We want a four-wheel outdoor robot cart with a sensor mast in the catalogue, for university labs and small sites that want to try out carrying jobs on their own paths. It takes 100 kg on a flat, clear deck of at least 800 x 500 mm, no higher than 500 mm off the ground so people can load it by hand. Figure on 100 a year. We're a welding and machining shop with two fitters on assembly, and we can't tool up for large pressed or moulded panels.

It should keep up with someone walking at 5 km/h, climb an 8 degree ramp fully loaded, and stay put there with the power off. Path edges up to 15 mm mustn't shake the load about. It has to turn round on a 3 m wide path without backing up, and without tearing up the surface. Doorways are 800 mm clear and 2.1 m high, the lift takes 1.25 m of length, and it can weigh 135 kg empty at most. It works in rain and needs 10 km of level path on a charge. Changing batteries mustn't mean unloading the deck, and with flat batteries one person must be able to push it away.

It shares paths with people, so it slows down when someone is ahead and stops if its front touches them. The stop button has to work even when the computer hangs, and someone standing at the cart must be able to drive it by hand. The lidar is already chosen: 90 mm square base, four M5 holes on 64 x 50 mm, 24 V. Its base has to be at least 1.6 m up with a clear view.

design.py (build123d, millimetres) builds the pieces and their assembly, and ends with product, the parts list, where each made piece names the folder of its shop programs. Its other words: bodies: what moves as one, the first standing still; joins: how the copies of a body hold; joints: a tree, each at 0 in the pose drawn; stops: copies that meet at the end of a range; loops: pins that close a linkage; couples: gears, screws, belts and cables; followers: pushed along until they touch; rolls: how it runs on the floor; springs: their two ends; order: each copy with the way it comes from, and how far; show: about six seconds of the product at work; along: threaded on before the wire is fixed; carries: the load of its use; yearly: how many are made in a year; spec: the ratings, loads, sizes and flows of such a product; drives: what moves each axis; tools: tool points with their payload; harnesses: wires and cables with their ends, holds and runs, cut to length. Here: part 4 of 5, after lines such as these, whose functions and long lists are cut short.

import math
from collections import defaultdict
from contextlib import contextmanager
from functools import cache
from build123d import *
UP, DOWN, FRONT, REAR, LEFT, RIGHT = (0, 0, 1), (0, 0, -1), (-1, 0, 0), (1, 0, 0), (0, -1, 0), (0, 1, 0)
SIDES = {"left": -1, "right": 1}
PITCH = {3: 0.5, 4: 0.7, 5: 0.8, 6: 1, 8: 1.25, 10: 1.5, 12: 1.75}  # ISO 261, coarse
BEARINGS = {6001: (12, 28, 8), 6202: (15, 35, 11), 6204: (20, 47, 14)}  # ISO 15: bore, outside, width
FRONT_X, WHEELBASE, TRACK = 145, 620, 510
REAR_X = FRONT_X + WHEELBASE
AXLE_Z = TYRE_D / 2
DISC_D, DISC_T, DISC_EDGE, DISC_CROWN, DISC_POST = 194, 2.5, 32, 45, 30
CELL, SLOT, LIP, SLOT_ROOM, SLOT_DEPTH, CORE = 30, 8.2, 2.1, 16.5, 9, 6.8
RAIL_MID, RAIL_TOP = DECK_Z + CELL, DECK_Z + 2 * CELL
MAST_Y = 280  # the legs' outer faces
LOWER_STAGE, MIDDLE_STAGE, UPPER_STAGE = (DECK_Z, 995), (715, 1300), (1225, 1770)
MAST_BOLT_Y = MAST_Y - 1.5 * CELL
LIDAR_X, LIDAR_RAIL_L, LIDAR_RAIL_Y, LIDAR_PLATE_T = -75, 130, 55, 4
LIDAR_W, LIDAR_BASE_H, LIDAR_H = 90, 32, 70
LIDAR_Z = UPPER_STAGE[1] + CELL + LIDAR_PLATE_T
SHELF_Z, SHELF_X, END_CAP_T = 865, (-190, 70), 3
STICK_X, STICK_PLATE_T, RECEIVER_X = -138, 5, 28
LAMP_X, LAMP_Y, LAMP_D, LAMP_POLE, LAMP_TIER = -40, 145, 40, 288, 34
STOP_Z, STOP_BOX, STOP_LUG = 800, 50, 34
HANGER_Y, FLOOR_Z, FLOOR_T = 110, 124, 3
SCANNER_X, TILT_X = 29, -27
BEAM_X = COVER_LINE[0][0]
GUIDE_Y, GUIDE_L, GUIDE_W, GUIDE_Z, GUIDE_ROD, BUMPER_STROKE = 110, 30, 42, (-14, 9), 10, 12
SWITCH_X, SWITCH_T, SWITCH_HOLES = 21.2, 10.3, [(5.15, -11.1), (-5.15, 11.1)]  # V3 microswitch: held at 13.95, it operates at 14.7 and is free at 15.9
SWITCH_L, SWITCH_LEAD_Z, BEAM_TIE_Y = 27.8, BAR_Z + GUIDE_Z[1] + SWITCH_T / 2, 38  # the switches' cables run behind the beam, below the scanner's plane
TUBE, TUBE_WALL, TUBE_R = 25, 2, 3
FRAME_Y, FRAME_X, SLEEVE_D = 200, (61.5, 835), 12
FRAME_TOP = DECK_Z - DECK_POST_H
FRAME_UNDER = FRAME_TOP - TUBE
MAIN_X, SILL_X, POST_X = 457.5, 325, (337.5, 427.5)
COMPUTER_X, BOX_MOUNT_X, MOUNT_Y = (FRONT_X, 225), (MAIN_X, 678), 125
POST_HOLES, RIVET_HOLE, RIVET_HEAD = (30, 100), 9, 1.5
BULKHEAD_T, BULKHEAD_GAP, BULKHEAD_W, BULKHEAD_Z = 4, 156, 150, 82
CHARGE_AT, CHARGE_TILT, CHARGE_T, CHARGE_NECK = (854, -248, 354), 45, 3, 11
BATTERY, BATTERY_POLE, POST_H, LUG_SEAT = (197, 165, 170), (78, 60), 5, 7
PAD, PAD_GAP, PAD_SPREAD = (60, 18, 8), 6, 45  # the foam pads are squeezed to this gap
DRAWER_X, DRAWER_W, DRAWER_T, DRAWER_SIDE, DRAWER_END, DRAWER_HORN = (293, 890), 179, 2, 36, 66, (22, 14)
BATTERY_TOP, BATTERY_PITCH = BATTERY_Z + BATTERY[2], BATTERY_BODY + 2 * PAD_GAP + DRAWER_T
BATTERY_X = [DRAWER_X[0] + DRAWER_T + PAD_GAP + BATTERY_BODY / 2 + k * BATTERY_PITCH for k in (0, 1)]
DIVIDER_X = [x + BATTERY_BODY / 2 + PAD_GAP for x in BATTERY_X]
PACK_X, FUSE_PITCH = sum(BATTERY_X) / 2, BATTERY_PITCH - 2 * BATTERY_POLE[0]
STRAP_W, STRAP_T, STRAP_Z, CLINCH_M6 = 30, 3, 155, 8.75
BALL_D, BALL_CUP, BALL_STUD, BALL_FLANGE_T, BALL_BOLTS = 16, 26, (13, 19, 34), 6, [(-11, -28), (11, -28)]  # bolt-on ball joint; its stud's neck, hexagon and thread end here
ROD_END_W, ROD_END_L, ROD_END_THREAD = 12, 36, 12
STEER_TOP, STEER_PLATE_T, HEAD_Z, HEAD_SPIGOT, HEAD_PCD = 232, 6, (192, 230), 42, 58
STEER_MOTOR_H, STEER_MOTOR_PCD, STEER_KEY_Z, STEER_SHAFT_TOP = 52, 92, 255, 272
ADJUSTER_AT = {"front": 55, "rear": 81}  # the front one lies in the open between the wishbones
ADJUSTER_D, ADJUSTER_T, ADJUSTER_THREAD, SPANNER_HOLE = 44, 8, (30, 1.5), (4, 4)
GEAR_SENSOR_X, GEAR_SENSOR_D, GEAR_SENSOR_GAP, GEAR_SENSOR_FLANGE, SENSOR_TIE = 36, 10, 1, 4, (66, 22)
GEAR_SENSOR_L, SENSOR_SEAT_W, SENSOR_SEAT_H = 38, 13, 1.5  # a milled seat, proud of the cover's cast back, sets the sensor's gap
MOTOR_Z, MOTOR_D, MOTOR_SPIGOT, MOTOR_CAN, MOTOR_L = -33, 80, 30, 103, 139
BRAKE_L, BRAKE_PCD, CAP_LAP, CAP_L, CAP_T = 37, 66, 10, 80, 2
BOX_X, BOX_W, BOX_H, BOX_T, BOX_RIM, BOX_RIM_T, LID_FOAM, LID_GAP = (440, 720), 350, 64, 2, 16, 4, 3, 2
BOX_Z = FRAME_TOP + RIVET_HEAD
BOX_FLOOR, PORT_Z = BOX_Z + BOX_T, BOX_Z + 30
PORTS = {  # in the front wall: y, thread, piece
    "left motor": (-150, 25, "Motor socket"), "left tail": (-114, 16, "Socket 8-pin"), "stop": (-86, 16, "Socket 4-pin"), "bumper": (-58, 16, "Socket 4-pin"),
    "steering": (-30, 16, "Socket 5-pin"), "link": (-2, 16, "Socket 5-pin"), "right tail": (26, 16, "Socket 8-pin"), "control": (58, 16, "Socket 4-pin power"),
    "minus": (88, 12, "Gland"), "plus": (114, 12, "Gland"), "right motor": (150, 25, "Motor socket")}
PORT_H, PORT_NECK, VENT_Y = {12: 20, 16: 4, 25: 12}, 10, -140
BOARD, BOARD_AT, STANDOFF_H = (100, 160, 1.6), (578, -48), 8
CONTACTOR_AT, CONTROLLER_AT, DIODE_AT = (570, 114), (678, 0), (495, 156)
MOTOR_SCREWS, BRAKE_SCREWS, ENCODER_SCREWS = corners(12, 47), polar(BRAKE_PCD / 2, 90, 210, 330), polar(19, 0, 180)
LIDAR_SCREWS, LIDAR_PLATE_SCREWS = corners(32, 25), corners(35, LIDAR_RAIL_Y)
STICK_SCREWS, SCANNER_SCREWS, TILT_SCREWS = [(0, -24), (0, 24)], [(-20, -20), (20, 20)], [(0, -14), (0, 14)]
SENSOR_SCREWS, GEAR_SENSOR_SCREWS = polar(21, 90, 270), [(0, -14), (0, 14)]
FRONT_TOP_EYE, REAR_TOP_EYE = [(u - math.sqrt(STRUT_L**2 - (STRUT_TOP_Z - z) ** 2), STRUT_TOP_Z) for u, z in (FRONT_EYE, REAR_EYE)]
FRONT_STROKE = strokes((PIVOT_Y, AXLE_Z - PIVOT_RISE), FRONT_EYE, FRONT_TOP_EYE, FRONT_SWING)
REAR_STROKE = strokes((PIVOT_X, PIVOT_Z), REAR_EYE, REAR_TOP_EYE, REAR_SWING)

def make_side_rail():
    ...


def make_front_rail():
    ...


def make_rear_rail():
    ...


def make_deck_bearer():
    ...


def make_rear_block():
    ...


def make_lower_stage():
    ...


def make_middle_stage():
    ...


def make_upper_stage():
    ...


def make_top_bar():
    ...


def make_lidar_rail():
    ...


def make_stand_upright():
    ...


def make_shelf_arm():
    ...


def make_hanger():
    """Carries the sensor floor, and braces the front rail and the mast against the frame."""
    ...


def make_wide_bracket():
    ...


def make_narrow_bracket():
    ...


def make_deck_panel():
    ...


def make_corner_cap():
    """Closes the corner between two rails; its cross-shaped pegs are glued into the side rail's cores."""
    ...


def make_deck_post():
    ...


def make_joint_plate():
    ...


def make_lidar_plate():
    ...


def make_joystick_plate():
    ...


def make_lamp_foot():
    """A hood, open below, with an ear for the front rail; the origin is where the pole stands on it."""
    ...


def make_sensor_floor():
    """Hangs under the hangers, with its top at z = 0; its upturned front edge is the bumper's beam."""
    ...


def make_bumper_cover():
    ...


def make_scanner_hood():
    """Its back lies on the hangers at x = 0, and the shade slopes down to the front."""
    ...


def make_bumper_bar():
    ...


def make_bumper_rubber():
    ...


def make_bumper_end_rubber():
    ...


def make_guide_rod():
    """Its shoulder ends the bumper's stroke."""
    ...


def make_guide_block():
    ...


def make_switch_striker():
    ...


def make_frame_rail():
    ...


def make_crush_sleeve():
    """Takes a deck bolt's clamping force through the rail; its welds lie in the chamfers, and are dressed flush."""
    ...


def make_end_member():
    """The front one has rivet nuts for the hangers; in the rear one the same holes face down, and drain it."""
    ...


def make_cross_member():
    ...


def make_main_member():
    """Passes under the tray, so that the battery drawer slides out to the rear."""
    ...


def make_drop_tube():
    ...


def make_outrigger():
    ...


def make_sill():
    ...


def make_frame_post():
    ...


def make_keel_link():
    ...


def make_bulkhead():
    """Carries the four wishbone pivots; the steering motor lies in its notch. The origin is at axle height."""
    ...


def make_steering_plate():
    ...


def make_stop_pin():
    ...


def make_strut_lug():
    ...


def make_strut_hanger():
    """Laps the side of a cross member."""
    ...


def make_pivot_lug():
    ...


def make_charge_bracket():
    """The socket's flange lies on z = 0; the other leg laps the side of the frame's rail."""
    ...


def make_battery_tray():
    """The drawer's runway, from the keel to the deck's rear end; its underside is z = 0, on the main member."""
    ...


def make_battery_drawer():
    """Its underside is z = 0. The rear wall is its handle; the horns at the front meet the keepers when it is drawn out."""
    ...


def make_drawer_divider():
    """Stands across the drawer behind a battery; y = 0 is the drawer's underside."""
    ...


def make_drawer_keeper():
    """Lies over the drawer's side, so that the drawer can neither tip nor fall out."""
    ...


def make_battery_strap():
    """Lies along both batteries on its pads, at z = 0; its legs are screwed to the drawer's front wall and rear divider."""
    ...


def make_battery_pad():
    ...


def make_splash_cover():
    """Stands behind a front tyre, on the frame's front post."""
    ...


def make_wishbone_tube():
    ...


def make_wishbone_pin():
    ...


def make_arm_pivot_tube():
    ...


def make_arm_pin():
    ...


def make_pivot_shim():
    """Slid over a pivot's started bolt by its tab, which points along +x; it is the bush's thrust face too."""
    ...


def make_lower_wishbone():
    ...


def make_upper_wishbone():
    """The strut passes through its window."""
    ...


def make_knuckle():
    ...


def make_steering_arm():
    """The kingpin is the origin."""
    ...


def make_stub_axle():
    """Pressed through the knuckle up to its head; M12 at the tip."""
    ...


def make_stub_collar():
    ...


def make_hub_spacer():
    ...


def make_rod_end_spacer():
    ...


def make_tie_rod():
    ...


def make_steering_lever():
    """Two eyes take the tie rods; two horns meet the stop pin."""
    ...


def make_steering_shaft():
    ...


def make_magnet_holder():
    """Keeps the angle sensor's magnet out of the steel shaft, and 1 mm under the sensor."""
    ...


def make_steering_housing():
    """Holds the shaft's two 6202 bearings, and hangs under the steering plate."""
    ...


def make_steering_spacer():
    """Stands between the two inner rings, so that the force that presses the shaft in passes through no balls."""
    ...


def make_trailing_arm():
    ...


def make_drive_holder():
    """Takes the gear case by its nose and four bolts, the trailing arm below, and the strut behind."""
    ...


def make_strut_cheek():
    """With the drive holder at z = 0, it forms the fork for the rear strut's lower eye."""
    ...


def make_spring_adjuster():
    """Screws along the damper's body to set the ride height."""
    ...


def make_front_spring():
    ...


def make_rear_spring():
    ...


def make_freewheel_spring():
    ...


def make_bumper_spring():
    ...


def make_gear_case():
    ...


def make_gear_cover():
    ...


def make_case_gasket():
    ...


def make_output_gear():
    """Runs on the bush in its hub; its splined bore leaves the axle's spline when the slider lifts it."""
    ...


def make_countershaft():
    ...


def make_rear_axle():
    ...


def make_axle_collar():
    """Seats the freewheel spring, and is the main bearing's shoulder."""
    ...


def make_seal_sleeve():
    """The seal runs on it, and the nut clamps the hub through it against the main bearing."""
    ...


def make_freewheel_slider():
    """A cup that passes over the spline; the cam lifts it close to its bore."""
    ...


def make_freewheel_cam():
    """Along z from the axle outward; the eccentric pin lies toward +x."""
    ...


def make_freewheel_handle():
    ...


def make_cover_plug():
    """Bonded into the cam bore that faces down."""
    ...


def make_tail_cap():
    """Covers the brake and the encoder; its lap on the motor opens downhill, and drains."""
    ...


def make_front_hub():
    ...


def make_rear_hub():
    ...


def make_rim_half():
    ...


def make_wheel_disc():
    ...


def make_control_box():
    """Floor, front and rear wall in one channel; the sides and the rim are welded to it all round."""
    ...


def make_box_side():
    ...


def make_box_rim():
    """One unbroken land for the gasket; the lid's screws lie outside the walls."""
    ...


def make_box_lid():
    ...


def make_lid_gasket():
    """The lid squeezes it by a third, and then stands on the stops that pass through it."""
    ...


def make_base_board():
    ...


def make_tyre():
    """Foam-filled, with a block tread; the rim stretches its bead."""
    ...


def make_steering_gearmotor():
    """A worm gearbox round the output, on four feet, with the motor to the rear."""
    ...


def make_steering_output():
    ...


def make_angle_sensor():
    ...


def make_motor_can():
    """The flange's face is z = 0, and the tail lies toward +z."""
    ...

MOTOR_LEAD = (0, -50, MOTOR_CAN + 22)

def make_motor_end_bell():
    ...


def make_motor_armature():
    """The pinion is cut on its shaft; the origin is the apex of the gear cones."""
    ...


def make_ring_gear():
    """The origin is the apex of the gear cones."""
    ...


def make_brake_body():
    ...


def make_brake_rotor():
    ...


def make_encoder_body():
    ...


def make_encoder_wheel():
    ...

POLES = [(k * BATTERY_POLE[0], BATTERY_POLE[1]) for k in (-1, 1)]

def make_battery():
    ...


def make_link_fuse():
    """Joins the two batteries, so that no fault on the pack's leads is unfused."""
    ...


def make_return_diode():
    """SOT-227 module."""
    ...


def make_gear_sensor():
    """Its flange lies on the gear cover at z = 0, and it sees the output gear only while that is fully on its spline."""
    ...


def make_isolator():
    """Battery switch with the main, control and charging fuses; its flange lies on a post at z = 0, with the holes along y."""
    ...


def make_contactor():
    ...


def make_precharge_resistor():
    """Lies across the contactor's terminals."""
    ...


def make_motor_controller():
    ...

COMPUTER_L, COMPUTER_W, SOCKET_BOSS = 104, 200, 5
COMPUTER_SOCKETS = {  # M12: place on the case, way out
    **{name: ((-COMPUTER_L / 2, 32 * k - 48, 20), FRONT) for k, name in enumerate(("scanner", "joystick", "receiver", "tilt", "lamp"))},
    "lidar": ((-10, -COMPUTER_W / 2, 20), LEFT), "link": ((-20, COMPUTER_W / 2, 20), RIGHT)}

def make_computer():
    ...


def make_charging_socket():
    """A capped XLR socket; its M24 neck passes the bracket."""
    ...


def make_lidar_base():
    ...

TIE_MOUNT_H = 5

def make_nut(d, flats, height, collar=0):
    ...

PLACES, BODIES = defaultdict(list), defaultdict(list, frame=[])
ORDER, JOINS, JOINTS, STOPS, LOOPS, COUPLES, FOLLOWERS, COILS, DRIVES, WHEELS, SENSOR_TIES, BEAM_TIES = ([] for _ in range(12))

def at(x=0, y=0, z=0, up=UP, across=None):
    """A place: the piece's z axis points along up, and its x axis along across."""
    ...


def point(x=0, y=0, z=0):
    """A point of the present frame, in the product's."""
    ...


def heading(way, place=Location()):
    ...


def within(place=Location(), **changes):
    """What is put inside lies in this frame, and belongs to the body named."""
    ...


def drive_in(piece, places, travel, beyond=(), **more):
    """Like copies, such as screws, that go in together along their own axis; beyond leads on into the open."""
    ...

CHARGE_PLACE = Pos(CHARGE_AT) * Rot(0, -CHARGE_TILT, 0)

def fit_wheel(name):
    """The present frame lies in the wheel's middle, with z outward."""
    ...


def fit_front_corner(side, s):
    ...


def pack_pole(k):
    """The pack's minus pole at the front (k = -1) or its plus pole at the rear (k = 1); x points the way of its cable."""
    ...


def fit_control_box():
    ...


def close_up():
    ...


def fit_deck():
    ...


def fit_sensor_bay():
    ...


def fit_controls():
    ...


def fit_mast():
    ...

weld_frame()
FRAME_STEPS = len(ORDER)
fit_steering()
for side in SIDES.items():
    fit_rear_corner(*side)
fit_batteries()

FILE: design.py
for side in SIDES.items():
    fit_front_corner(*side)
fit_control_box()
fit_deck()
for side, s in SIDES.items():
    for x, wheel in ((FRONT_X, f"{side} front wheel"), (REAR_X, f"{side} drive")):
        with within(at(x, s * TRACK / 2, AXLE_Z, (0, s, 0)), body=wheel):
            fit_wheel(wheel)
fit_sensor_bay()
fit_mast()
fit_controls()
close_up()


# ---------------------------------------------------------------- wiring
# Rails
#   BATTERY  24 V from two 12 V batteries joined by a 60 A fuse, through the drawer's plug to the isolator
#   CHARGE   the charging socket, through a 7.5 A fuse to BATTERY, ahead of the isolator's switch: the robot charges switched off
#   MAIN     through the switch and its slow 30 A fuse: contactor, then motor controller, 2 x 11 A (38 A peak)
#            across the contact, a resistor precharges the controller and a diode returns its braking current
#   +24V     through the switch and its 10 A fuse: base board; the steering bridge through F1, 5 A
#   AUX      24 V through F2, 4 A: computer, and from its isolated converter lidar, scanner, tilt sensor, joystick, receiver and lamp
#   SAFE     24 V through F3, 2 A, and the stop button: contactor coil and both brakes, 1.4 A; it also enables the steering bridge
#   +5V      0.5 A from the board's converter: encoders, angle sensor and bumper switches; +3V3 from it: microcontroller and CAN
# Drivers and inputs
#   drive motors: the controller's two channels, commanded over the isolated J9; it folds a motor's current back as its thermistor warms
#   contactor: Q3, J8; brakes: Q1 and Q2; encoders: timers 1 and 4; J5 and J6
#   gear sensors: J5 and J6; while either gear is off its spline, the drives are barred and the lamp flashes
#   stop button: J4; its second contact tells the microcontroller, which keeps Q1 to Q3 off until it is reset at the joystick
#   bumper: J2, 5 mA; either switch turns Q1 to Q3 off in hardware; once the robot stands, Q4 lets it creep in reverse only
#   the scanner slows the robot to 0.15 m/s, which the bumper's stroke covers, before anything comes within 1 m
#   steering motor: the bridge of Q6, Q7, Q9 and Q10; angle sensor: analogue input; J7

HARNESSES = []
FREE_LENGTHS = {  # from hold to hold
    "Pack lead": [115, 110, 110, 105, 100, 95],
    "Battery lead": [215, 105, 175],
    "Charge": [160, 130, 130, 175, 105, 100, 160],
    "Supply": [145, 75, 115, 78, 225],
    "Control": [260],
    "Control pigtail": [130],
    "Contactor link": [53],
    "Return": [24, 34, 76],
    "Coil": [70],
    "Command": [75],
    "Left motor pigtail": [275],
    "Left motor": [123, 260],
    "Left tail pigtail": [80],
    "Left tail": [180, 120, 50, 41, 315, 70],
    "Right motor pigtail": [275],
    "Right motor": [123, 260],
    "Right tail pigtail": [80],
    "Right tail": [170, 120, 50, 41, 315, 70],
    "Steering pigtail": [75],
    "Steering": [120, 83, 170],
    "Stop pigtail": [85],
    "Bumper pigtail": [75],
    "Stop loop": [90, 105, 83, 74, 25, 90, 415, 160, 87, 61, 52, 54, 73, 78, 62],
    "Link pigtail": [80],
    "Link": [290, 83],
    "Lidar": [465, 151, 414, 228, 181, 171, 150, 285],
    "Scanner": [150, 170],
    "Tilt sensor": [185, 195],
    "Joystick": [275, 131, 131, 180],
    "Receiver": [295, 131, 131, 125],
    "Lamp": [215],
}
COMPUTER_AT = (sum(COMPUTER_X) / 2, 0, BOX_Z)
TERMINAL_Z, ISOLATOR_BACK = BOX_FLOOR + 27, FRAME_Y + TUBE / 2 + RIVET_HEAD
ON_BENCH, ON_CHASSIS = "Cap screw M3x6-1", "Socket nut-1"  # the control box is wired inside before it is fitted


def end(copy, by, where, out, **more):
    return {"on": copy, "by": by, "at": point(*where), "out": heading(out), **more}


def board_plug(ref, out=FRONT):
    return {"board": "Base board-1", "ref": ref, "out": list(out), "keyed": "by colour rings"}


def computer_plug(name, by):
    where, out = COMPUTER_SOCKETS[name]
    return end("Computer-1", by, Vector(COMPUTER_AT) + where + Vector(out) * SOCKET_BOSS, out, keyed="by colour rings")


def pole(k):
    return end(f"Battery-{1 + (k > 0)}", "ring M6", (pack_pole(k) * at(z=POST_H)).position, LEFT, row=list(UP))


def port(name):
    """The copy that stands in this hole of the control box, and its place."""
    y, _, piece = PORTS[name]
    where = Vector(BOX_X[0], y, PORT_Z)
    return next(f"{piece}-{k}" for k, place in enumerate(PLACES[piece], 1) if (place.position - where).length < 1), where


def gland(name):
    copy, where = port(name)
    return {"by": copy, **fork(where + Vector(FRONT) * 8, FRONT)}


def box_plug(name, by, **more):
    copy, where = port(name)
    return end(copy, by, where + Vector(FRONT) * PORT_H[PORTS[name][1]], FRONT, keyed="by colour rings", **more)


def pigtail(name, finish, wires, *way):
    """A panel socket's own leads, inside the box. A wire is its net, its pins at the socket and at the far end, its size and its amps."""
    copy, where = port(name)
    harness(f"{name.capitalize()} pigtail", ON_BENCH, {"socket": end(copy, "lead", where + Vector(REAR) * PORT_NECK, REAR), "to": finish}, {}, [("sleeve" if len(way) > 1 else None, "socket", *way, "to")],
            wires=[[net, f"socket.{a}", f"to.{b}", size, amps] for net, a, b, size, amps in wires])


def jacketed(kind, d, start, finish, *cores):
    return {"kind": kind, "d": d, "from": start, "to": finish, "cores": [[net, str(a), str(b), colour, amps] for net, a, b, colour, amps in cores]}


def tie(copy, where, along):
    return {"tie": copy, "at": point(*where), "along": heading(along)}


def mounted_tie(wall, where, out, along, d):
    """A tie on a base that is stuck to a wall, for a bundle d across."""
    base, = drive_in("Tie mount", [at(*where, out, along)], 8, glue=wall)
    ORDER.insert(FRAME_STEPS, ORDER.pop())
    return tie(base, Vector(where) + Vector(out) * (TIE_MOUNT_H + d / 2 + 0.2), along)


def fork(where, along):
    return {"at": point(*where), "along": heading(along)}


def harness(name, after, ends, holds, runs, **conductors):
    """A run is its cover, and then its ends, holds and points in turn."""
    lengths, laid = iter(FREE_LENGTHS.get(name, ())), []
    for cover, *way in runs:
        via = [v for spot in way[:-1] for v in ((spot, next(lengths, 0)) if isinstance(spot, str) else (list(spot),))] + way[-1:]
        laid.append({"via": via, "cover": cover} if cover else via)
    HARNESSES.append({"name": name, "after": after, "ends": ends, "holds": holds, "runs": laid, **conductors})


def cable(name, start, finish, way, kind, d, cores=None, amps=None):
    """One jacketed cable; the way lists its holds and points."""
    holds = {f"hold {k}": spot for k, spot in enumerate(way) if isinstance(spot, dict)}
    run = [None, "from", *[f"hold {k}" if isinstance(spot, dict) else spot for k, spot in enumerate(way)], "to"]
    inside = {"cores": cores} if cores else {"amps": amps}
    harness(name, "Stop box-1", {"from": start, "to": finish}, holds, [run], cables=[{"kind": kind, "d": d, "from": "from", "to": "to", **inside}])


def wire_batteries():
    pair, top, under = (DIVIDER_X[1] + DRAWER_T + STRAP_T + 8.2, 14, BATTERY_TOP - 8), BATTERY_TOP + PAD_GAP + STRAP_T + 3, FRAME_UNDER - 5.6
    straps = {f"tie {k}": tie("Battery strap-1", (x, 0, top), REAR) for k, x in enumerate((BATTERY_X[0], PACK_X, BATTERY_X[1]), 1)}
    poles = [("BATTERY", "plus", "red"), ("GND", "minus", "black")]
    harness("Pack lead", "Battery strap-1", {"minus": pole(-1), "plus": pole(1), "plug": end("Battery strap-1", "SB50", pair, LEFT, row=list(UP), mates="Battery lead.plug")},
            {**straps, "fork": fork((692, -42, 294), (1, -1, 0))},
            [(None, "minus", (335, 8, 289), *straps, "fork"), (None, "plus", (680, 10, 291), "fork"), (None, "fork", (718, -62, 280), "plug")],
            wires=[[net, f"{name}.1", f"plug.{k}", f"8 mm2 {colour}", 28] for k, (net, name, colour) in enumerate(poles, 1)])
    harness("Battery lead", "Isolator-1",
            {"plug": end("Battery strap-1", "SB50", pair, RIGHT, row=list(UP), mates="Pack lead.plug"), "switch": end("Isolator-1", "screw", (POST_X[1] - 14, 238, 275), REAR, row=list(UP), pitch=8)},
            {"rear": tie("Frame rail-2", (660, FRAME_Y, under), REAR), "front": tie("Frame rail-2", (560, FRAME_Y, under), REAR)},
            [("sleeve", "plug", (720, 95, 285), (715, 145, 322), (700, 190, 335), "rear", "front", (490, 226, 315), "switch")],
            wires=[[net, f"plug.{k}", f"switch.{k}", f"8 mm2 {colour}", 28] for k, (net, _, colour) in enumerate(poles, 1)])
    behind, beside, high = REAR_TOP_EYE[0] + TUBE / 2 + 3.2, FRAME_Y + TUBE / 2 + 3.2, FRAME_TOP - TUBE / 2
    with within(CHARGE_PLACE):
        socket = end("Charging socket-1", "lead", (0, 0, CHARGE_NECK), UP)
    across = {f"across {k}": tie("End member-2", (behind, y, high), RIGHT) for k, y in enumerate((-125, 0, 125), 1)}
    along = {f"along {k}": tie("Frame rail-2", (x, beside, high), REAR) for k, x in enumerate((725, 625, 530), 1)}
    harness("Charge", ON_CHASSIS, {"socket": socket, "switch": end("Isolator-1", "Deutsch 3", (POST_X[1] - 14, 238, 248), REAR)},
            {**across, **along}, [(None, "socket", (822, -236, 378), (808, -195, 376), *across, (804, 190, 374), (775, 224, 368), *along, (480, 238, 290), "switch")],
            cables=[jacketed("3x0.75 cable", 5.7, "socket", "switch", ("CHARGE", 1, 1, "brown", 4), ("GND", 2, 2, "blue", 4), ("INHIBIT", 3, 3, "black", 0.01))])


def wire_power():
    (x, y), face = CONTACTOR_AT, CONTROLLER_AT[0] - 34
    harness("Supply", ON_CHASSIS,
            {"switch": end("Isolator-1", "screw", (390, ISOLATOR_BACK, 295), LEFT, row=list(REAR), pitch=10),
             "contactor": end("Contactor-1", "screw", (x - 25, y, TERMINAL_Z), FRONT), "controller": end("Motor controller-1", "screw", (face, 62, TERMINAL_Z), FRONT)},
            {"fork": fork((385, 108, 350), UP), "plus": gland("plus"), "minus": gland("minus")},
            [("sleeve", "switch", (388, 135, 300), "fork"), (None, "fork", "plus", "contactor"), (None, "fork", "minus", (530, 76, 410), (590, 66, 410), "controller")],
            wires=[["MAIN", "switch.1", "contactor.1", "8 mm2 red", 30], ["GND", "switch.2", "controller.1", "8 mm2 black", 30]])
    harness("Control", ON_CHASSIS, {"box": box_plug("control", "M12 power 4"), "switch": end("Isolator-1", "screw", (385, ISOLATOR_BACK, 272), LEFT, row=list(REAR), pitch=5)}, {},
            [(None, "box", (352, 62, 365), (360, 105, 305), (382, 160, 275), "switch")],
            cables=[jacketed("3x1.5 cable", 7.1, "box", "switch", ("+24V", 1, 1, "brown", 8), ("GND", 3, 2, "blue", 8), ("INHIBIT", 4, 3, "black", 0.01))])
    pigtail("control", board_plug("J1", RIGHT), [("+24V", 1, 1, "AWG16 red", 8), ("GND", 3, 2, "AWG16 black", 8), ("INHIBIT", 4, 3, "AWG20 white", 0.01)], (525, 66, 392))
    harness("Contactor link", ON_BENCH, {"a": end("Contactor-1", "screw", (x + 25, y, TERMINAL_Z), REAR), "b": end("Motor controller-1", "screw", (face, 92, TERMINAL_Z), FRONT)}, {},
            [(None, "a", "b")], wires=[["DRIVE", "a.1", "b.1", "8 mm2 red", 30]])
    harness("Return", ON_BENCH, {"diode": end("Return diode-1", "screw", (DIODE_AT[0] + 10, DIODE_AT[1], BOX_FLOOR + 9), REAR, row=list(RIGHT), pitch=12),
                                 **{name: end("Contactor-1", "screw", (x + k * 18, y + 20, BOX_FLOOR + 14), RIGHT) for name, k in (("in", -1), ("out", 1))}},
            {"fork": fork((530, DIODE_AT[1] + 2, BOX_FLOOR + 11), REAR)}, [(None, "diode", "fork", "in"), (None, "fork", (572, 160, BOX_FLOOR + 14), "out")],
            wires=[["MAIN", "diode.1", "in.1", "4 mm2 silicone red", 22], ["DRIVE", "diode.2", "out.1", "4 mm2 silicone orange", 22]])
    harness("Coil", ON_BENCH, {"board": board_plug("J8", RIGHT), "coil": end("Contactor-1", "lead", (x + 14, y - 20, BOX_FLOOR + 15), LEFT)}, {}, [(None, "board", "coil")],
            wires=[["COIL", "board.1", "coil.1", "AWG22 blue", 0.2], ["SAFE", "board.2", "coil.2", "AWG22 orange", 0.2]])
    harness("Command", ON_BENCH, {"board": board_plug("J9", UP), "controller": end("Motor controller-1", "screw", (face, -45, TERMINAL_Z + 5), FRONT, row=list(RIGHT), pitch=3.5)}, {},
            [("twisted", "board", (616, -15, 412), "controller")],
            wires=[[f"LINK_{net}", f"board.{k}", f"controller.{k}", f"AWG24 {colour}", 0.01] for k, (net, colour) in enumerate((("TX", "white"), ("RX", "green"), ("0V", "black"), ("5V", "red")), 1)])


def wire_drive(side, s, k, ref):
    name, tag, top, cap = side.capitalize(), side.upper(), MOTOR_L + BRAKE_L, MOTOR_L - CAP_LAP + CAP_L
    with within(PLACES["Motor can"][k - 1]):
        motor, brake = end(f"Motor end bell-{k}", "lead", MOTOR_LEAD, UP), end(f"Brake body-{k}", "JST PH 2", (0, -24, top), UP, after=f"Encoder body-{k}")
        encoder, loop = end(f"Encoder body-{k}", "JST PH 4", (0, 15, top + 7), RIGHT, row=heading(REAR), after=f"Encoder body-{k}"), point(0, 25, top + 21)
        jacket = {"on": f"Grommet-{k}", "by": "strip", **fork((0, 0, cap - 3), UP)}
        mouth, beside = point(z=cap + 15), point(s * (MOTOR_D / 2 + 3), 15, MOTOR_CAN)
    with within(PLACES["Gear sensor"][k - 1]):
        sensor, cover = end(f"Gear sensor-{k}", "lead", (6, 0, 13), REAR), tie(SENSOR_TIES[k - 1], (SENSOR_TIE[0], -s * SENSOR_TIE[1], TIE_MOUNT_H + 2 - SENSOR_SEAT_H), REAR)
    windings = [(f"{tag}_M1", 1, "red", 11), (f"{tag}_M2", 2, "black", 11), (f"{tag}_T1", 3, "white", 0.01), (f"{tag}_T2", 4, "brown", 0.01)]
    pigtail(f"{side} motor", end("Motor controller-1", "screw", (CONTROLLER_AT[0], s * 98, TERMINAL_Z), (0, s, 0), row=list(REAR), pitch=7),
            [(net, n, n, f"{'4 mm2 silicone' if n < 3 else 'AWG22'} {colour}", amps) for net, n, colour, amps in windings], (560, s * 152, 412), (660, s * 146, 408))
    harness(f"{name} motor", ON_CHASSIS, {"box": box_plug(f"{side} motor", "M23 6"), "motor": motor},
            {"post": mounted_tie(f"Frame post-{2 * k - 1}", (POST_X[0], s * (FRAME_Y - TUBE / 2), 310), (0, -s, 0), UP, 9.8)},
            [(None, "box", (326, s * 162, 375), "post", (350, s * 174, 250), (410, s * 163, 235), (480, s * 159, 238), "motor")],
            cables=[jacketed("2x4+2x0.5 silicone cable", 9.8, "box", "motor", *[(net, n, n, colour + " 0.5 mm2" * (n > 2), amps) for net, n, colour, amps in windings])])
    tail = [("SAFE", "brake.1", "orange", 0.62), (f"BRAKE_{tag[0]}", "brake.2", "blue", 0.62), ("GND", "encoder.1", "black", 0.03), ("+5V", "encoder.2", "red", 0.03),
            (f"{tag}_A", "encoder.3", "white", 0.01), (f"{tag}_B", "encoder.4", "green", 0.01)]
    gear = [(f"GEAR_{tag[0]}", 7, 1, "brown", 0.01), ("GND", 8, 2, "grey", 0.01)]
    cores = [(net, n, n, colour, amps) for n, (net, _, colour, amps) in enumerate(tail, 1)]
    pigtail(f"{side} tail", board_plug(ref), [(net, n, n, f"AWG24 {colour}", amps) for net, n, _, colour, amps in cores + gear])
    way = [(364, -110, 375), (385, -72, 350), (422, -68, 354)] if s < 0 else [(366, 30, 375), (398, 42, 350), (430, 66, 355)]
    harness(f"{name} tail", ON_CHASSIS, {"box": box_plug(f"{side} tail", "M12 8"), "jacket": jacket, "brake": brake, "encoder": encoder, "sensor": sensor},
            {"frame": mounted_tie("Cross member-3", (MAIN_X - TUBE / 2, s * 100, FRAME_TOP - TUBE / 2), FRONT, RIGHT, 9.1), "cover": cover},
            [(None, "box", *way, "frame", (432, s * 146, 340), mouth, "jacket"), (None, "jacket", loop, "encoder"), (None, "jacket", "brake"),
             (None, "frame", (434, s * 130, 335), (460, s * 120, 305), beside, "cover", "sensor")],
            cables=[jacketed("6x0.25 robot cable", 5.6, "box", "jacket", *cores), jacketed("2x0.14 robot cable", 3.5, "box", "sensor", *gear)],
            wires=[[net, f"jacket.{n}", pin, f"0.25 mm2 {colour} flex", amps] for n, (net, pin, colour, amps) in enumerate(tail, 1)])


def wire_steering():
    pigtail("steering", board_plug("J7"), [("ANGLE", 1, 1, "AWG24 white", 0.01), ("GND", 2, 2, "AWG24 black", 0.02), ("+5V", 3, 3, "AWG24 red", 0.02),
                                           ("STEER_B", 4, 4, "AWG20 blue", 2.5), ("STEER_A", 5, 6, "AWG20 brown", 2.5)])
    harness("Steering", ON_CHASSIS,
            {"box": box_plug("steering", "M12 5"), "motor": end("Steering gearmotor-1", "lead", (FRONT_X + 104, -8, STEER_TOP + 54), REAR),
             "sensor": end("Angle sensor-1", "lead", (FRONT_X + 16, 0, STEER_TOP + STEER_MOTOR_H + 9), REAR)},
            {"fork": fork((315, -18, 325), (1, 0, 1))}, [(None, "box", (360, -28, 378), "fork", "motor"), (None, "fork", (235, -4, 302), "sensor")],
            cables=[jacketed("2x0.5 cable", 5, "box", "motor", ("STEER_A", 5, 1, "brown", 2.5), ("STEER_B", 4, 2, "blue", 2.5)),
                    jacketed("3x0.14 cable", 3.5, "box", "sensor", ("ANGLE", 1, 1, "white", 0.01), ("GND", 2, 2, "black", 0.02), ("+5V", 3, 3, "red", 0.02))])


def wire_stop_loop():
    switches = {side: end(f"Switch body-{k}", "lead", (BEAM_X + FLOOR_T + SWITCH_X, s * (GUIDE_Y - SWITCH_L / 2), SWITCH_LEAD_Z), (0, -s, 0)) for k, (side, s) in enumerate(SIDES.items(), 1)}
    hanger = {f"hanger {k}": tie("Hanger-1", (38, CELL / 2 + 4 - HANGER_Y, z), UP) for k, z in enumerate((250, 190), 1)}
    beam = {f"beam {side}": tie(base, (BEAM_X + FLOOR_T + TIE_MOUNT_H + 2.3, s * BEAM_TIE_Y, SWITCH_LEAD_Z), RIGHT) for base, (side, s) in zip(BEAM_TIES, SIDES.items())}
    members = {"Cross member-2": COMPUTER_X[1], "Cross member-1": COMPUTER_X[0], "End member-1": FRAME_X[0] + TUBE / 2}
    bases = {f"base {k}": mounted_tie(tube, (x, -86, FRAME_UNDER), DOWN, REAR, 9.5) for k, (tube, x) in enumerate(members.items(), 1)}
    button = [("SAFE", 1, 1, "brown", 1.4), ("STOP_FEED", 2, 2, "white", 1.4), ("STOP_2", 3, 3, "blue", 0.01), ("GND", 4, 4, "black", 0.01)]
    bumper = {side: [(f"BUMP_{side[0].upper()}", n, 1, "brown", 0.01), ("GND", n + 2, 2, "blue", 0.01)] for n, side in enumerate(SIDES, 1)}
    for name, ref, cores in (("stop", "J4", button), ("bumper", "J2", bumper["left"] + bumper["right"])):
        pigtail(name, board_plug(ref), [(net, n, n, f"AWG22 {colour}", amps) for net, n, _, colour, amps in cores])
    harness("Stop loop", "Stop box-1",
            {"stop": box_plug("stop", "M12 4"), "bumper": box_plug("bumper", "M12 4"), "button": end("Stop box-1", "lead", (-CELL - 2, 2 * CELL - MAST_Y + 36, STOP_Z - STOP_BOX / 2 - 14), DOWN), **switches},
            {"rear": fork((320, -80, 368), (2, 0, 1)), **bases, "upper": fork((50, -86, 330), (2, 0, 1)), **hanger, "lower": fork((8, -72, 160), (3, -1, 0)), **beam,
             "leg": tie("Lower stage-1", (-CELL / 2, 2 * CELL - MAST_Y + 3, 615), UP)},
            [(None, "stop", "rear", *bases, "upper"), (None, "bumper", "rear"), (None, "upper", (20, -90, 328), (-4, -125, 350), (-22, -190, 372), (-36, -200, 402), (-34, -204, 450), "leg", "button"),
             (None, "upper", *hanger, "lower"), (None, "lower", "left"), (None, "lower", "beam left", (-52, 0, 160), "beam right", "right")],
            cables=[jacketed("4x0.34 cable", 5.2, "stop", "button", *button), *[jacketed("2x0.25 cable", 4.2, "bumper", side, *cores) for side, cores in bumper.items()]])


def wire_upper_works():
    half, supply = CELL / 2, lambda amps: [["AUX", "2", "1", "red", amps], ["GND", "3", "2", "black", amps]]
    can = [["CANH", "4", "3", "white", 0.05], ["CANL", "5", "4", "blue", 0.05]]
    link = [("AUX", 2, 4, "red", 2.7), ("GND", 3, 3, "black", 2.7), ("CANH", 4, 1, "white", 0.05), ("CANL", 5, 2, "blue", 0.05)]
    pigtail("link", board_plug("J3"), [(net, n, pin, f"AWG20 {colour}", amps) for net, n, pin, colour, amps in link])
    cable("Link", box_plug("link", "M12 5"), computer_plug("link", "M12 5"), [(335, 30, 398), (305, 120, 385), (280, 168, 378), mounted_tie("Cross member-2", (COMPUTER_X[1], 176, FRAME_TOP), UP, REAR, 6.4)],
          "4x0.5 twisted pair cable", 6.4, [[net, str(n), str(n), colour, amps] for net, n, _, colour, amps in link])
    leg = lambda stage, k, y, *heights: [tie(f"{stage} stage-1", (-k * CELL - 3.6, y, z), UP) for z in heights]
    inner = CELL - MAST_Y - 5
    cable("Lidar", computer_plug("lidar", "M12 8"), end("Lidar base-1", "lead", (LIDAR_X - LIDAR_W / 2 - 12, 25, LIDAR_Z + 18), FRONT),
          [(135, -220, 380), (30, -235, 372), (-35, -235, 372), (-66, -235, 425), *leg("Lower", 1, -MAST_BOLT_Y, 540, 690), (-50, -240, 900), *leg("Middle", 2, inner, 1100),
           (-92, inner, 1205), *leg("Upper", 3, inner, 1320, 1500, 1670), tie("Top bar-1", (LIDAR_X - half - 3.6, -160, UPPER_STAGE[1] - half), RIGHT), (-140, -60, 1755), (-185, 5, 1790)],
          "outdoor Ethernet cable with supply pairs", 6.5, amps=0.5)
    cable("Scanner", computer_plug("scanner", "M12 8"), end("Scanner-1", "lead", (SCANNER_X + 8, -30, FLOOR_Z + 14), LEFT),
          [(46, -52, 360), tie("Bulkhead-1", (FRONT_X - BULKHEAD_GAP / 2 - BULKHEAD_T - 3, -62, 275), UP), (42, -70, 175)], "outdoor Ethernet cable with supply pairs", 5.5, amps=0.4)
    cable("Tilt sensor", computer_plug("tilt", "M12 5"), end("Tilt sensor-1", "lead", (TILT_X, 22, FLOOR_Z + 12), RIGHT),
          [(46, 66, 365), tie("Hanger-2", (1.5 * CELL, HANGER_Y - half - 2.6, 250), UP), (30, 68, 155), (-8, 48, 137)], "4x0.25 twisted pair cable", 4.6, supply(0.05) + can)
    down_stand = lambda s: [(25, s * 18, 376), (-28, s * 20, 376), (-44, s * 22, 425), *[tie("Stand upright-1", (-half, s * (half + 2.6), z + 10 * s), UP) for z in (520, 650, 780)]]
    cable("Joystick", computer_plug("joystick", "M12 5"), end("Joystick case-1", "lead", (STICK_X + 38, -20, SHELF_Z + CELL + STICK_PLATE_T + 5), REAR),
          [*down_stand(-1), (-50, -22, 850), (-68, -22, 895)], "4x0.25 twisted pair cable", 4.6, supply(0.1) + can)
    cable("Receiver", computer_plug("receiver", "M12 5"), end("Radio receiver-1", "lead", (RECEIVER_X, 30, SHELF_Z + CELL), DOWN), down_stand(1), "4x0.25 twisted pair cable", 4.6, supply(0.1) + can)
    cable("Lamp", computer_plug("lamp", "M12 4"), end("Lamp pole-1", "lead", (LAMP_X, LAMP_Y, RAIL_TOP - 14), DOWN), [(20, 86, 372), (-28, 125, 368)], "4x0.25 cable", 4.6,
          [[net, str(k), str(k), colour, 0.1] for k, (net, colour) in enumerate((("RED", "brown"), ("AMBER", "white"), ("GND", "blue"), ("GREEN", "black")), 1)])


wire_batteries()
wire_power()
wire_drive("left", -1, 1, "J5")
wire_drive("right", 1, 2, "J6")
wire_steering()
wire_stop_loop()
wire_upper_works()

# ---------------------------------------------------------------- parts list

BLACK, GREY, SILVER, ZINC = "#17181a paint", "#8d97a1 paint", "aluminium", "zinc steel"
MADE = [  # material, finish, pieces
    ("aluminium 6063-T6", SILVER, "Side rail, Front rail, Rear rail, Deck bearer, Rear block, Lower stage, Middle stage, Upper stage, Top bar, Lidar rail, "
                                  "Stand upright, Shelf arm, Hanger, Wide bracket, Narrow bracket"),
    ("aluminium 6061-T6", SILVER, "Deck post, Steering housing, Front hub, Cover plug, Magnet holder"),
    ("aluminium 5052-H32", SILVER, "Joint plate, Lidar plate, Joystick plate, Control box, Box side, Box rim, Box lid"),
    ("aluminium 5052-H32", "#6f8696 paint", "Sensor floor, Bumper cover"),
    ("aluminium 5052-H32", "#747386 paint", "Scanner hood"),
    ("aluminium A356", SILVER, "Gear case, Gear cover"),
    ("structural steel S355", BLACK, "Bulkhead"),
    ("mild steel S235", BLACK, "Steering plate, Stop pin, Crush sleeve, Strut lug, Strut hanger, Pivot lug, Charge bracket, Battery tray, Battery strap, Wishbone tube"),
    ("mild steel S235", ZINC, "Battery drawer, Drawer divider, Drawer keeper"),
    ("structural steel S355", BLACK, "Frame rail, End member, Cross member, Main member, Drop tube, Outrigger, Sill, Frame post, Keel link, Bumper bar"),
    ("mild steel S235", GREY, "Arm pivot tube, Strut cheek"),
    ("structural steel S355", GREY, "Trailing arm, Drive holder"),
    ("structural steel S355", BLACK, "Lower wishbone, Upper wishbone, Knuckle, Steering arm"),
    ("structural steel S355", ZINC, "Steering lever, Steering shaft, Freewheel cam, Freewheel handle, Rear hub, Spring adjuster"),
    ("steel DC01", BLACK, "Rim half"),
    ("steel C45", "nickel", "Wishbone pin, Arm pin, Seal sleeve"),
    ("alloy steel 42CrMo4", "blackened steel", "Stub axle, Rear axle"),
    ("case-hardening steel 16MnCr5", "steel", "Countershaft, Output gear"),
    ("stainless steel 303", "stainless steel", "Stub collar, Hub spacer, Steering spacer, Axle collar, Rod end spacer, Guide rod"),
    ("stainless steel 420", "stainless steel", "Pivot shim"),
    ("stainless steel 304", "stainless steel", "Tie rod, Switch striker, Bumper spring"),
    ("spring steel", "#b3261e paint", "Rear spring"),
    ("spring steel", "#1f4a48 paint", "Front spring"),
    ("spring steel", "steel", "Freewheel spring"),
    ("phosphor bronze", "bronze", "Freewheel slider"),
    ("plywood", "#efe4d0 paint", "Deck panel"),
    ("PA12", "#e4e2ee plastic", "Lamp foot"),
    ("ASA", "#e4e2ee plastic", "Corner cap"),
    ("ASA", "#a09da3 plastic", "Wheel disc"),
    ("ASA", "black plastic", "Tail cap"),
    ("ABS", "black plastic", "Splash cover"),
    ("acetal (POM)", "black plastic", "Guide block"),
    ("rubber EPDM", "black rubber", "Bumper rubber, Bumper end rubber"),
    ("foam", "black rubber", "Lid gasket, Battery pad"),
    ("card", "card", "Case gasket"),
    ("FR4", "green plastic", "Base board"),
]


def thread(d, start, end, male=False, pitch=None):
    return {"male": male, "d": d, "pitch": pitch or PITCH[d], "from": list(start), "to": list(end)}


def threads(d, z0, z1, points=((0, 0),), **more):
    return [thread(d, (x, y, z0), (x, y, z1), **more) for x, y in points]


def port_thread(d):
    return threads(d, 0, -PORT_NECK, male=True, pitch=1.5)


def bought(name, material, finish, grams, **more):
    return {"bought": name, "material": material, "finish": finish, "grams": grams, **more}


def fastener(piece):
    """The entry of a screw, from its name."""
    kind, _, size = piece.rpartition(" M")
    d, length = map(int, size.split("x"))
    if kind != "Flange bolt":
        return {"bought": {"Cap screw": "ISO4762", "Button screw": "ISO7380", "Countersunk screw": "ISO10642"}[kind] + f" M{size}", "finish": ZINC}
    grams = round(0.0062 * d * d * (length + 3 * d), 1)
    return bought(f"hex flange bolt M{d} x {length}, class 8.8, zinc plated, DIN 6921", ZINC, ZINC, grams, threads=threads(d, -2 * PITCH[d], -length, male=True))


MOTOR = "brushed DC wheelchair motor 24 V 210 W 3200 rpm, sealed, with a thermistor in its winding space, 11-tooth pinion shaft and tail shaft"
GEARMOTOR = "DC worm gear motor 24 V 60 W, 300:1, 25 N m, hollow output 14, IP65"
BRAKE, ENCODER = "spring-applied holding brake 3 N m, 24 V 15 W, bore 10, 76 x 37, flange", "two-phase encoder 5 V, 400 pulses, with a push-on plastic hub for a shaft of 6"
BALL_JOINT, ROD_END = "bolt-on suspension ball joint, ball 16, stud M10, greased and booted, 18 degrees each way, 8 kN pull-out", "sealed tie-rod end ISO 12240-4, M8 female, eye 8, 10 kN"
PLUNGER, SWITCH = "detent screw M5 x 12 with sprung ball, strong spring 20 to 30 N", "snap-action microswitch V3, plunger, gold contacts 0.1 A 30 V DC, sealed, with its cable at one end, a left- and a right-hand one"
LIDAR, JOYSTICK = "3D lidar 24 V 10 W, 16 lines, Ethernet, IP67", "wheelchair joystick module 24 V 2 W, self-centring, CAN"
LAMP, STOP = "three-tier LED signal tower 40, 24 V 3 W, on a pole", "latching emergency stop button 40, 2 NC with positive opening, 24 V 6 A, in a box, IP65"
CONTACTOR = "contactor 24 V 80 A, coil 24 V 4 W, with a 100 ohm 10 W precharge resistor across its contact"
BONDED_SEAL = "self-centring bonded seal for M6, 11 x 1, with an NBR lip"
BOUGHT = {
    "Tyre": bought("foam-filled tyre 300 x 80, block tread", "rubber", "black rubber", 1500),
    "Motor can": bought(MOTOR, "steel", BLACK, 1450),
    "Motor end bell": bought(MOTOR, "aluminium", SILVER, 300, threads=threads(4, MOTOR_L, MOTOR_L - 10, BRAKE_SCREWS)
                             + [thread(4, (k * 39, 0, MOTOR_L - CAP_LAP / 2), (k * 31, 0, MOTOR_L - CAP_LAP / 2)) for k in (-1, 1)]),
    "Motor armature": bought(MOTOR, "steel", "steel", 1050),
    "Ring gear": bought("hardened bevel ring gear, module 1.25, 66 teeth, bore 12, matched to the motor's pinion", "steel", "steel", 230),
    "Brake body": bought(BRAKE, "steel", "steel", 700, threads=threads(3, BRAKE_L, BRAKE_L - 6, ENCODER_SCREWS)),
    "Brake rotor": bought(BRAKE, "steel", "blackened steel", 53),
    "Encoder body": bought(ENCODER, "PA6", "black plastic", 15),
    "Encoder wheel": bought(ENCODER, "PC", "black plastic", 2),
    "Steering gearmotor": bought(GEARMOTOR, "aluminium", BLACK, 1500, threads=threads(4, STEER_MOTOR_H, STEER_MOTOR_H - 9, SENSOR_SCREWS)),
    "Steering output": bought(GEARMOTOR, "steel", "steel", 160),
    "Angle sensor": bought("absolute magnetic angle sensor 5 V, touchless, analogue output, IP67", "PA6", "black plastic", 25),
    "Battery": bought("sealed lead battery 12 V 35 Ah, 197 x 165 x 170, M6 poles", "ABS", "#26282b plastic", 13500,
                      threads=threads(6, BATTERY[2] + POST_H, BATTERY[2] + 17, POLES, male=True)),
    "Link fuse": bought("bolt-down strip fuse 32 V 60 A, holes 51 apart", "copper", "black plastic", 12),
    "Isolator": bought("battery isolator switch 24 V 100 A with slow 30 A and 10 A fuses behind it and an unswitched 7.5 A charging fuse, sealed, IP67", "PA6", "black plastic", 280),
    "Contactor": bought(CONTACTOR, "PA6", "black plastic", 190),
    "Precharge resistor": bought(CONTACTOR, "ceramic", "#e9e6dc paint", 10),
    "Return diode": bought("power diode module 100 V 80 A, SOT-227, insulated base, screw terminals", "PA6", "black plastic", 30),
    "Gear sensor": bought("two-wire inductive proximity switch 10 to 30 V, 2 mm range, barrel 10 with O-ring, flange, IP67, with cable", "PA6", "black plastic", 12),
    "Motor controller": bought("two-channel DC motor controller 24 V, 2 x 32 A, limited to 38 A peak, regenerative, serial, with motor thermistor inputs", "aluminium", "#2b2d30 paint", 520),
    "Computer": bought("sealed fanless computer 24 V 40 W with isolated converter and fused sensor outputs, Ethernet, CAN", "aluminium", "#2b2d30 paint", 1500),
    "Charging socket": bought("XLR charging socket, 3 poles, 24 V 8 A, IP67, with a self-closing cap, M24 neck", "PA6", "black plastic", 45, threads=threads(24, 0, 11, male=True, pitch=1.5)),
    "Socket nut": bought("panel nut M24 x 1.5, nylon", "PA6", "black plastic", 2, threads=threads(24, 0, 5, pitch=1.5)),
    "Lidar base": bought(LIDAR, "aluminium", SILVER, 520, threads=threads(5, 0, 10, LIDAR_SCREWS)),
    "Lidar window": bought(LIDAR, "PC", "#1680d8 plastic", 310),
    "Scanner": bought("2D laser scanner 24 V 8 W, 270 degrees, Ethernet, IP67", "PC", "black plastic", 300, threads=threads(4, 0, 9, SCANNER_SCREWS)),
    "Tilt sensor": bought("inertial tilt sensor 24 V 1 W, CAN, IP67", "aluminium", "#4f8fd0 paint", 120, threads=threads(4, 0, 9, TILT_SCREWS)),
    "Joystick case": bought(JOYSTICK, "PC", "#20222a plastic", 430, threads=threads(5, 0, 9, STICK_SCREWS)),
    "Joystick stick": bought(JOYSTICK, "PC", "black plastic", 25),
    "Radio receiver": bought("remote-control radio receiver 24 V 2 W, CAN, IP65", "ABS", "#eeeaee plastic", 170),
    "Lamp pole": bought(LAMP, "aluminium", "#e9e6dc paint", 160, threads=threads(18, 0, -14, male=True, pitch=1.5)),
    "Green lamp tier": bought(LAMP, "PC", "#10b070 plastic", 30),
    "Amber lamp tier": bought(LAMP, "PC", "#f58410 plastic", 30),
    "Red lamp tier": bought(LAMP, "PC", "#e02a24 plastic", 30),
    "Lamp nut": bought("panel nut M18 x 1.5, steel", ZINC, ZINC, 10, threads=threads(18, 0, 5, pitch=1.5)),
    "Stop box": bought(STOP, "PC", "#d4d2d4 plastic", 110),
    "Stop collar": bought(STOP, "PC", "#f2c418 plastic", 10),
    "Stop button": bought(STOP, "PC", "#e8201a plastic", 20),
    "Switch body": bought(SWITCH, "PA6", "black plastic", 8),
    "Switch plunger": bought(SWITCH, "PA6", "red plastic", 0.2),
    "Ball joint cup": bought(BALL_JOINT, ZINC, ZINC, 100),
    "Ball joint stud": bought(BALL_JOINT, ZINC, ZINC, 34, threads=threads(10, *BALL_STUD[1:], male=True)),
    "Ball joint boot": bought(BALL_JOINT, "rubber", "black rubber", 1.5),
    "Rod end": bought(ROD_END, ZINC, ZINC, 32.7, threads=[thread(8, (ROD_END_L, 0, 0), (ROD_END_L - 16, 0, 0))]),
    "Rod end ball": bought(ROD_END, "steel", "chrome", 10.3),
    "Plunger body": bought(PLUNGER, "steel", "blackened steel", 1, threads=threads(5, -0.6, 11.4, male=True)),
    "Plunger ball": bought(PLUNGER, "steel", "chrome", 0.1),
    "Pivot bush": bought("flanged plain bush 16 x 18 x 17, flange 24, plastic", "filled pa6", "dark grey plastic", 1.6),
    "Shaft seal": bought("rotary shaft seal 28 x 40 x 7, type AS, nbr", "rubber NBR", "black rubber", 7),
    "Gear bush": bought("plain bush 25 x 32 x 16, sintered bronze", "bronze", "bronze", 34),
    "Circlip 15": bought("shaft circlip DIN 471 15 x 1, groove 14.3 x 1.1", "spring steel", "blackened steel", 0.7),
    "Hub key": bought("parallel key DIN6885 A 6 x 6 x 32, steel C45", "steel C45", "steel", 8.7),
    "Steering key": bought("parallel key DIN6885 A 5 x 5 x 25, steel C45", "steel C45", "steel", 4.7),
    "Ring gear key": bought("parallel key DIN6885 A 4 x 4 x 10, steel C45", "steel C45", "steel", 1.1),
    "Handle grip": bought("push-on vinyl grip for rod 8, 25 long", "rubber", "#c0281e plastic", 3),
    "End cap": bought("push-in end cap for profile 30 x 30", "PA6", "#e4e2ee plastic", 3),
    "Wide end cap": bought("push-in end cap for profile 30 x 120", "PA6", "#e4e2ee plastic", 13),
    "Grommet": bought("rubber grommet for a 12 mm hole, 12 x 5, 2 mm panel", "rubber", "black rubber", 1),
    "Tube plug": bought("push-in plug for square tube 25 x 2", "LDPE", "black plastic", 3),
    "Rivet nut": bought("blind rivet nut M6, flat head, sheet 0.5-3, steel", ZINC, ZINC, 4, threads=threads(6, -7.5, -14)),
    "Hammer nut M5": bought("hammer nut for profile 30, slot 8, M5, steel", ZINC, ZINC, 3.5, threads=threads(5, 1.6, -4.2)),
    "Hammer nut M6": bought("hammer nut for profile 30, slot 8, M6, steel", ZINC, ZINC, 3.2, threads=threads(6, 1.6, -4.2)),
    "Slot nut M8": bought("slide-in slot nut for profile 30, slot 8, M8, steel", ZINC, ZINC, 11, threads=threads(8, 1.6, -4.2)),
    "Pole nut": bought("serrated flange nut M6, class 8, zinc plated, DIN 6923", ZINC, ZINC, 3.6, threads=threads(6, 0, 6)),
    "Disc standoff": bought("hexagon standoff M6 x 30, female-female, 10 across flats, steel", ZINC, ZINC, 15, threads=threads(6, 0, DISC_POST)),
    "Large washer M6": bought("large or penny washer ISO7093 M6, 18 x 1.6, zinc steel", ZINC, ZINC, 2.8),
    "Heavy washer M12": bought("heavy washer DIN7349 M12, 30 x 6, zinc steel", ZINC, ZINC, 27),
    "Blind nut": bought("closed-end self-clinching fastener M4, PEM B, for a 5.4 hole", ZINC, ZINC, 1.5, threads=threads(4, -0.9, 7)),
    "Board standoff": bought("closed-end self-clinching pillar M3 x 8, PEM BSO, for a 4.2 hole", ZINC, ZINC, 0.6, threads=threads(3, STANDOFF_H, STANDOFF_H - 5.5)),
    "Seal ring": bought(BONDED_SEAL, ZINC, ZINC, 0.35),
    "Seal lip": bought(BONDED_SEAL, "rubber NBR", "black rubber", 0.04),
    "Pole boot": bought("push-on insulating boot for a battery terminal", "rubber", "black rubber", 5),
    "Fuse boot": bought("push-on insulating cover for a battery link", "rubber", "black rubber", 14),
    "Tie mount": bought("self-adhesive cable tie base 19 x 19", "PA6", "black plastic", 0.8),
    "Gland": bought("nylon dome gland M12 x 1.5, IP68, for 3 to 6.5", "PA6", "black plastic", 3, threads=port_thread(12)),
    "Vent plug": bought("membrane vent plug M12 x 1.5, IP68", "PA6", "black plastic", 2, threads=port_thread(12)),
    "Motor socket": bought("circular connector M23 power, 6 pins, 30 A, panel, front mount, M25 neck, potted leads, IP67", "brass", "nickel", 60, threads=port_thread(25)),
    "Socket 4-pin power": bought("circular connector M12 T, 4 pins, 12 A, panel, front mount, potted leads, IP67", "brass", "nickel", 18, threads=port_thread(16)),
    **{f"Socket {n}-pin": bought(f"circular connector M12 A, {n} pins, panel, front mount, potted leads, IP67", "brass", "nickel", 18, threads=port_thread(16)) for n in (4, 5, 8)},
    **{f"Gland nut M{d}": bought(f"gland locknut M{d} x 1.5, nylon", "PA6", "black plastic", d / 10, threads=threads(d, 0, 5, pitch=1.5)) for d in PORT_H},
    **{piece: {"bought": name} for piece, name in {
        "Lock nut M8": "ISO7040 M8", "Lock nut M12": "ISO7040 M12", "Jam nut": "ISO4035 M8", "Washer M12": "ISO7089 M12", "Dowel": "ISO2338 4x14",
        "Cam pin": "ISO2338 4x20", "Lid stop": "STANDOFF M4x6", "Clinch nut M6": "CLINCH M6", "Sensor magnet": "MAGNET 6x3", "Cam O-ring": "ORING 11x1.5"}.items()},
    **{f"{ring} ring {number}": {"bought": f"BEARING {number}"} for ring in ("Inner", "Outer") for number in BEARINGS},
    **{f"{end} {part}": bought(f"oil damper 200 between eyes 8, stroke {sum(stroke):.0f}, with threaded body, spring seat and bump stop", material, finish, grams, threads=cut)
       for end, stroke in (("Front", FRONT_STROKE), ("Rear", REAR_STROKE))
       for part, material, finish, grams, cut in (
           ("damper body", "steel", BLACK, 230, threads(ADJUSTER_THREAD[0], ADJUSTER_AT[end.lower()] - 16, ADJUSTER_AT[end.lower()] + 14, male=True, pitch=ADJUSTER_THREAD[1])),
           ("damper rod", "steel", "chrome", 130, []), ("bump stop", "rubber", "black rubber", 4, []))},
    **{piece: fastener(piece) for piece in PLACES if " screw M" in piece or " bolt M" in piece},
}
PIECES = {piece: {"folder": piece.lower().replace(" ", "_"), "material": material, "finish": finish} for material, finish, pieces in MADE for piece in pieces.split(", ")}


def copies(piece, shape):
    return [place * shape for place in PLACES[piece]]


if __name__ == "__main__":
    assembly = Compound(children=[
        *copies("Side rail", make_side_rail()),  # Side rail
        *copies("Front rail", make_front_rail()),  # Front rail
        *copies("Rear rail", make_rear_rail()),  # Rear rail
        *copies("Deck bearer", make_deck_bearer()),  # Deck bearer
        *copies("Rear block", make_rear_block()),  # Rear block
        *copies("Lower stage", make_lower_stage()),  # Lower stage
        *copies("Middle stage", make_middle_stage()),  # Middle stage
        *copies("Upper stage", make_upper_stage()),  # Upper stage
        *copies("Top bar", make_top_bar()),  # Top bar
        *copies("Lidar rail", make_lidar_rail()),  # Lidar rail
        *copies("Stand upright", make_stand_upright()),  # Stand upright
        *copies("Shelf arm", make_shelf_arm()),  # Shelf arm
        *copies("Hanger", make_hanger()),  # Hanger
        *copies("Wide bracket", make_wide_bracket()),  # Wide bracket
        *copies("Narrow bracket", make_narrow_bracket()),  # Narrow bracket
        *copies("Deck post", make_deck_post()),  # Deck post
        *copies("Steering housing", make_steering_housing()),  # Steering housing
        *copies("Front hub", make_front_hub()),  # Front hub
        *copies("Cover plug", make_cover_plug()),  # Cover plug
        *copies("Magnet holder", make_magnet_holder()),  # Magnet holder
        *copies("Joint plate", make_joint_plate()),  # Joint plate
        *copies("Lidar plate", make_lidar_plate()),  # Lidar plate
        *copies("Joystick plate", make_joystick_plate()),  # Joystick plate
        *copies("Control box", make_control_box()),  # Control box
        *copies("Box side", make_box_side()),  # Box side
        *copies("Box rim", make_box_rim()),  # Box rim
        *copies("Box lid", make_box_lid()),  # Box lid
        *copies("Sensor floor", make_sensor_floor()),  # Sensor floor
        *copies("Bumper cover", make_bumper_cover()),  # Bumper cover
        *copies("Scanner hood", make_scanner_hood()),  # Scanner hood
        *copies("Gear case", make_gear_case()),  # Gear case
        *copies("Gear cover", make_gear_cover()),  # Gear cover
        *copies("Bulkhead", make_bulkhead()),  # Bulkhead
        *copies("Steering plate", make_steering_plate()),  # Steering plate
        *copies("Stop pin", make_stop_pin()),  # Stop pin
        *copies("Crush sleeve", make_crush_sleeve()),  # Crush sleeve
        *copies("Strut lug", make_strut_lug()),  # Strut lug
        *copies("Strut hanger", make_strut_hanger()),  # Strut hanger
        *copies("Pivot lug", make_pivot_lug()),  # Pivot lug
        *copies("Charge bracket", make_charge_bracket()),  # Charge bracket
        *copies("Battery tray", make_battery_tray()),  # Battery tray
        *copies("Battery strap", make_battery_strap()),  # Battery strap
        *copies("Battery drawer", make_battery_drawer()),  # Battery drawer
        *copies("Drawer divider", make_drawer_divider()),  # Drawer divider
        *copies("Drawer keeper", make_drawer_keeper()),  # Drawer keeper
        *copies("Wishbone tube", make_wishbone_tube()),  # Wishbone tube
        *copies("Frame rail", make_frame_rail()),  # Frame rail
        *copies("End member", make_end_member()),  # End member
        *copies("Cross member", make_cross_member()),  # Cross member
        *copies("Main member", make_main_member()),  # Main member
        *copies("Drop tube", make_drop_tube()),  # Drop tube
        *copies("Outrigger", make_outrigger()),  # Outrigger
        *copies("Sill", make_sill()),  # Sill
        *copies("Frame post", make_frame_post()),  # Frame post
        *copies("Keel link", make_keel_link()),  # Keel link
        *copies("Bumper bar", make_bumper_bar()),  # Bumper bar
        *copies("Arm pivot tube", make_arm_pivot_tube()),  # Arm pivot tube
        *copies("Trailing arm", make_trailing_arm()),  # Trailing arm
        *copies("Strut cheek", make_strut_cheek()),  # Strut cheek
        *copies("Drive holder", make_drive_holder()),  # Drive holder
        *copies("Lower wishbone", make_lower_wishbone()),  # Lower wishbone
        *copies("Upper wishbone", make_upper_wishbone()),  # Upper wishbone
        *copies("Knuckle", make_knuckle()),  # Knuckle
        *copies("Steering arm", make_steering_arm()),  # Steering arm
        *copies("Steering lever", make_steering_lever()),  # Steering lever
        *copies("Steering shaft", make_steering_shaft()),  # Steering shaft
        *copies("Freewheel cam", make_freewheel_cam()),  # Freewheel cam
        *copies("Freewheel handle", make_freewheel_handle()),  # Freewheel handle
        *copies("Rear hub", make_rear_hub()),  # Rear hub
        *copies("Spring adjuster", make_spring_adjuster()),  # Spring adjuster
        *copies("Rim half", make_rim_half()),  # Rim half
        *copies("Wishbone pin", make_wishbone_pin()),  # Wishbone pin
        *copies("Arm pin", make_arm_pin()),  # Arm pin
        *copies("Stub axle", make_stub_axle()),  # Stub axle
        *copies("Rear axle", make_rear_axle()),  # Rear axle
        *copies("Countershaft", make_countershaft()),  # Countershaft
        *copies("Output gear", make_output_gear()),  # Output gear
        *copies("Stub collar", make_stub_collar()),  # Stub collar
        *copies("Hub spacer", make_hub_spacer()),  # Hub spacer
        *copies("Steering spacer", make_steering_spacer()),  # Steering spacer
        *copies("Axle collar", make_axle_collar()),  # Axle collar
        *copies("Seal sleeve", make_seal_sleeve()),  # Seal sleeve
        *copies("Pivot shim", make_pivot_shim()),  # Pivot shim
        *copies("Rod end spacer", make_rod_end_spacer()),  # Rod end spacer
        *copies("Guide rod", make_guide_rod()),  # Guide rod
        *copies("Tie rod", make_tie_rod()),  # Tie rod
        *copies("Switch striker", make_switch_striker()),  # Switch striker
        *copies("Bumper spring", make_bumper_spring()),  # Bumper spring
        *copies("Rear spring", make_rear_spring()),  # Rear spring
        *copies("Front spring", make_front_spring()),  # Front spring
        *copies("Freewheel spring", make_freewheel_spring()),  # Freewheel spring
        *copies("Freewheel slider", make_freewheel_slider()),  # Freewheel slider
        *copies("Deck panel", make_deck_panel()),  # Deck panel
        *copies("Lamp foot", make_lamp_foot()),  # Lamp foot
        *copies("Corner cap", make_corner_cap()),  # Corner cap
        *copies("Wheel disc", make_wheel_disc()),  # Wheel disc
        *copies("Tail cap", make_tail_cap()),  # Tail cap
        *copies("Splash cover", make_splash_cover()),  # Splash cover
        *copies("Guide block", make_guide_block()),  # Guide block
        *copies("Bumper rubber", make_bumper_rubber()),  # Bumper rubber
        *copies("Bumper end rubber", make_bumper_end_rubber()),  # Bumper end rubber
        *copies("Lid gasket", make_lid_gasket()),  # Lid gasket
        *copies("Battery pad", make_battery_pad()),  # Battery pad
        *copies("Case gasket", make_case_gasket()),  # Case gasket
        *copies("Base board", make_base_board()),  # Base board
        *copies("Tyre", make_tyre()),  # Tyre
        *copies("Motor can", make_motor_can()),  # Motor can
        *copies("Motor end bell", make_motor_end_bell()),  # Motor end bell
        *copies("Motor armature", make_motor_armature()),  # Motor armature
        *copies("Ring gear", make_ring_gear()),  # Ring gear
        *copies("Brake body", make_brake_body()),  # Brake body
        *copies("Brake rotor", make_brake_rotor()),  # Brake rotor
        *copies("Encoder body", make_encoder_body()),  # Encoder body
        *copies("Encoder wheel", make_encoder_wheel()),  # Encoder wheel
        *copies("Steering gearmotor", make_steering_gearmotor()),  # Steering gearmotor
        *copies("Steering output", make_steering_output()),  # Steering output
        *copies("Angle sensor", make_angle_sensor()),  # Angle sensor
        *copies("Battery", make_battery()),  # Battery
        *copies("Isolator", make_isolator()),  # Isolator
        *copies("Contactor", make_contactor()),  # Contactor
        *copies("Precharge resistor", make_precharge_resistor()),  # Precharge resistor
        *copies("Return diode", make_return_diode()),  # Return diode
        *copies("Link fuse", make_link_fuse()),  # Link fuse
        *copies("Gear sensor", make_gear_sensor()),  # Gear sensor
        *copies("Motor controller", make_motor_controller()),  # Motor controller
        *copies("Computer", make_computer()),  # Computer
        *copies("Charging socket", make_charging_socket()),  # Charging socket
        *copies("Socket nut", make_nut(24, 29, 5)),  # Socket nut
        *copies("Lidar base", make_lidar_base()),  # Lidar base
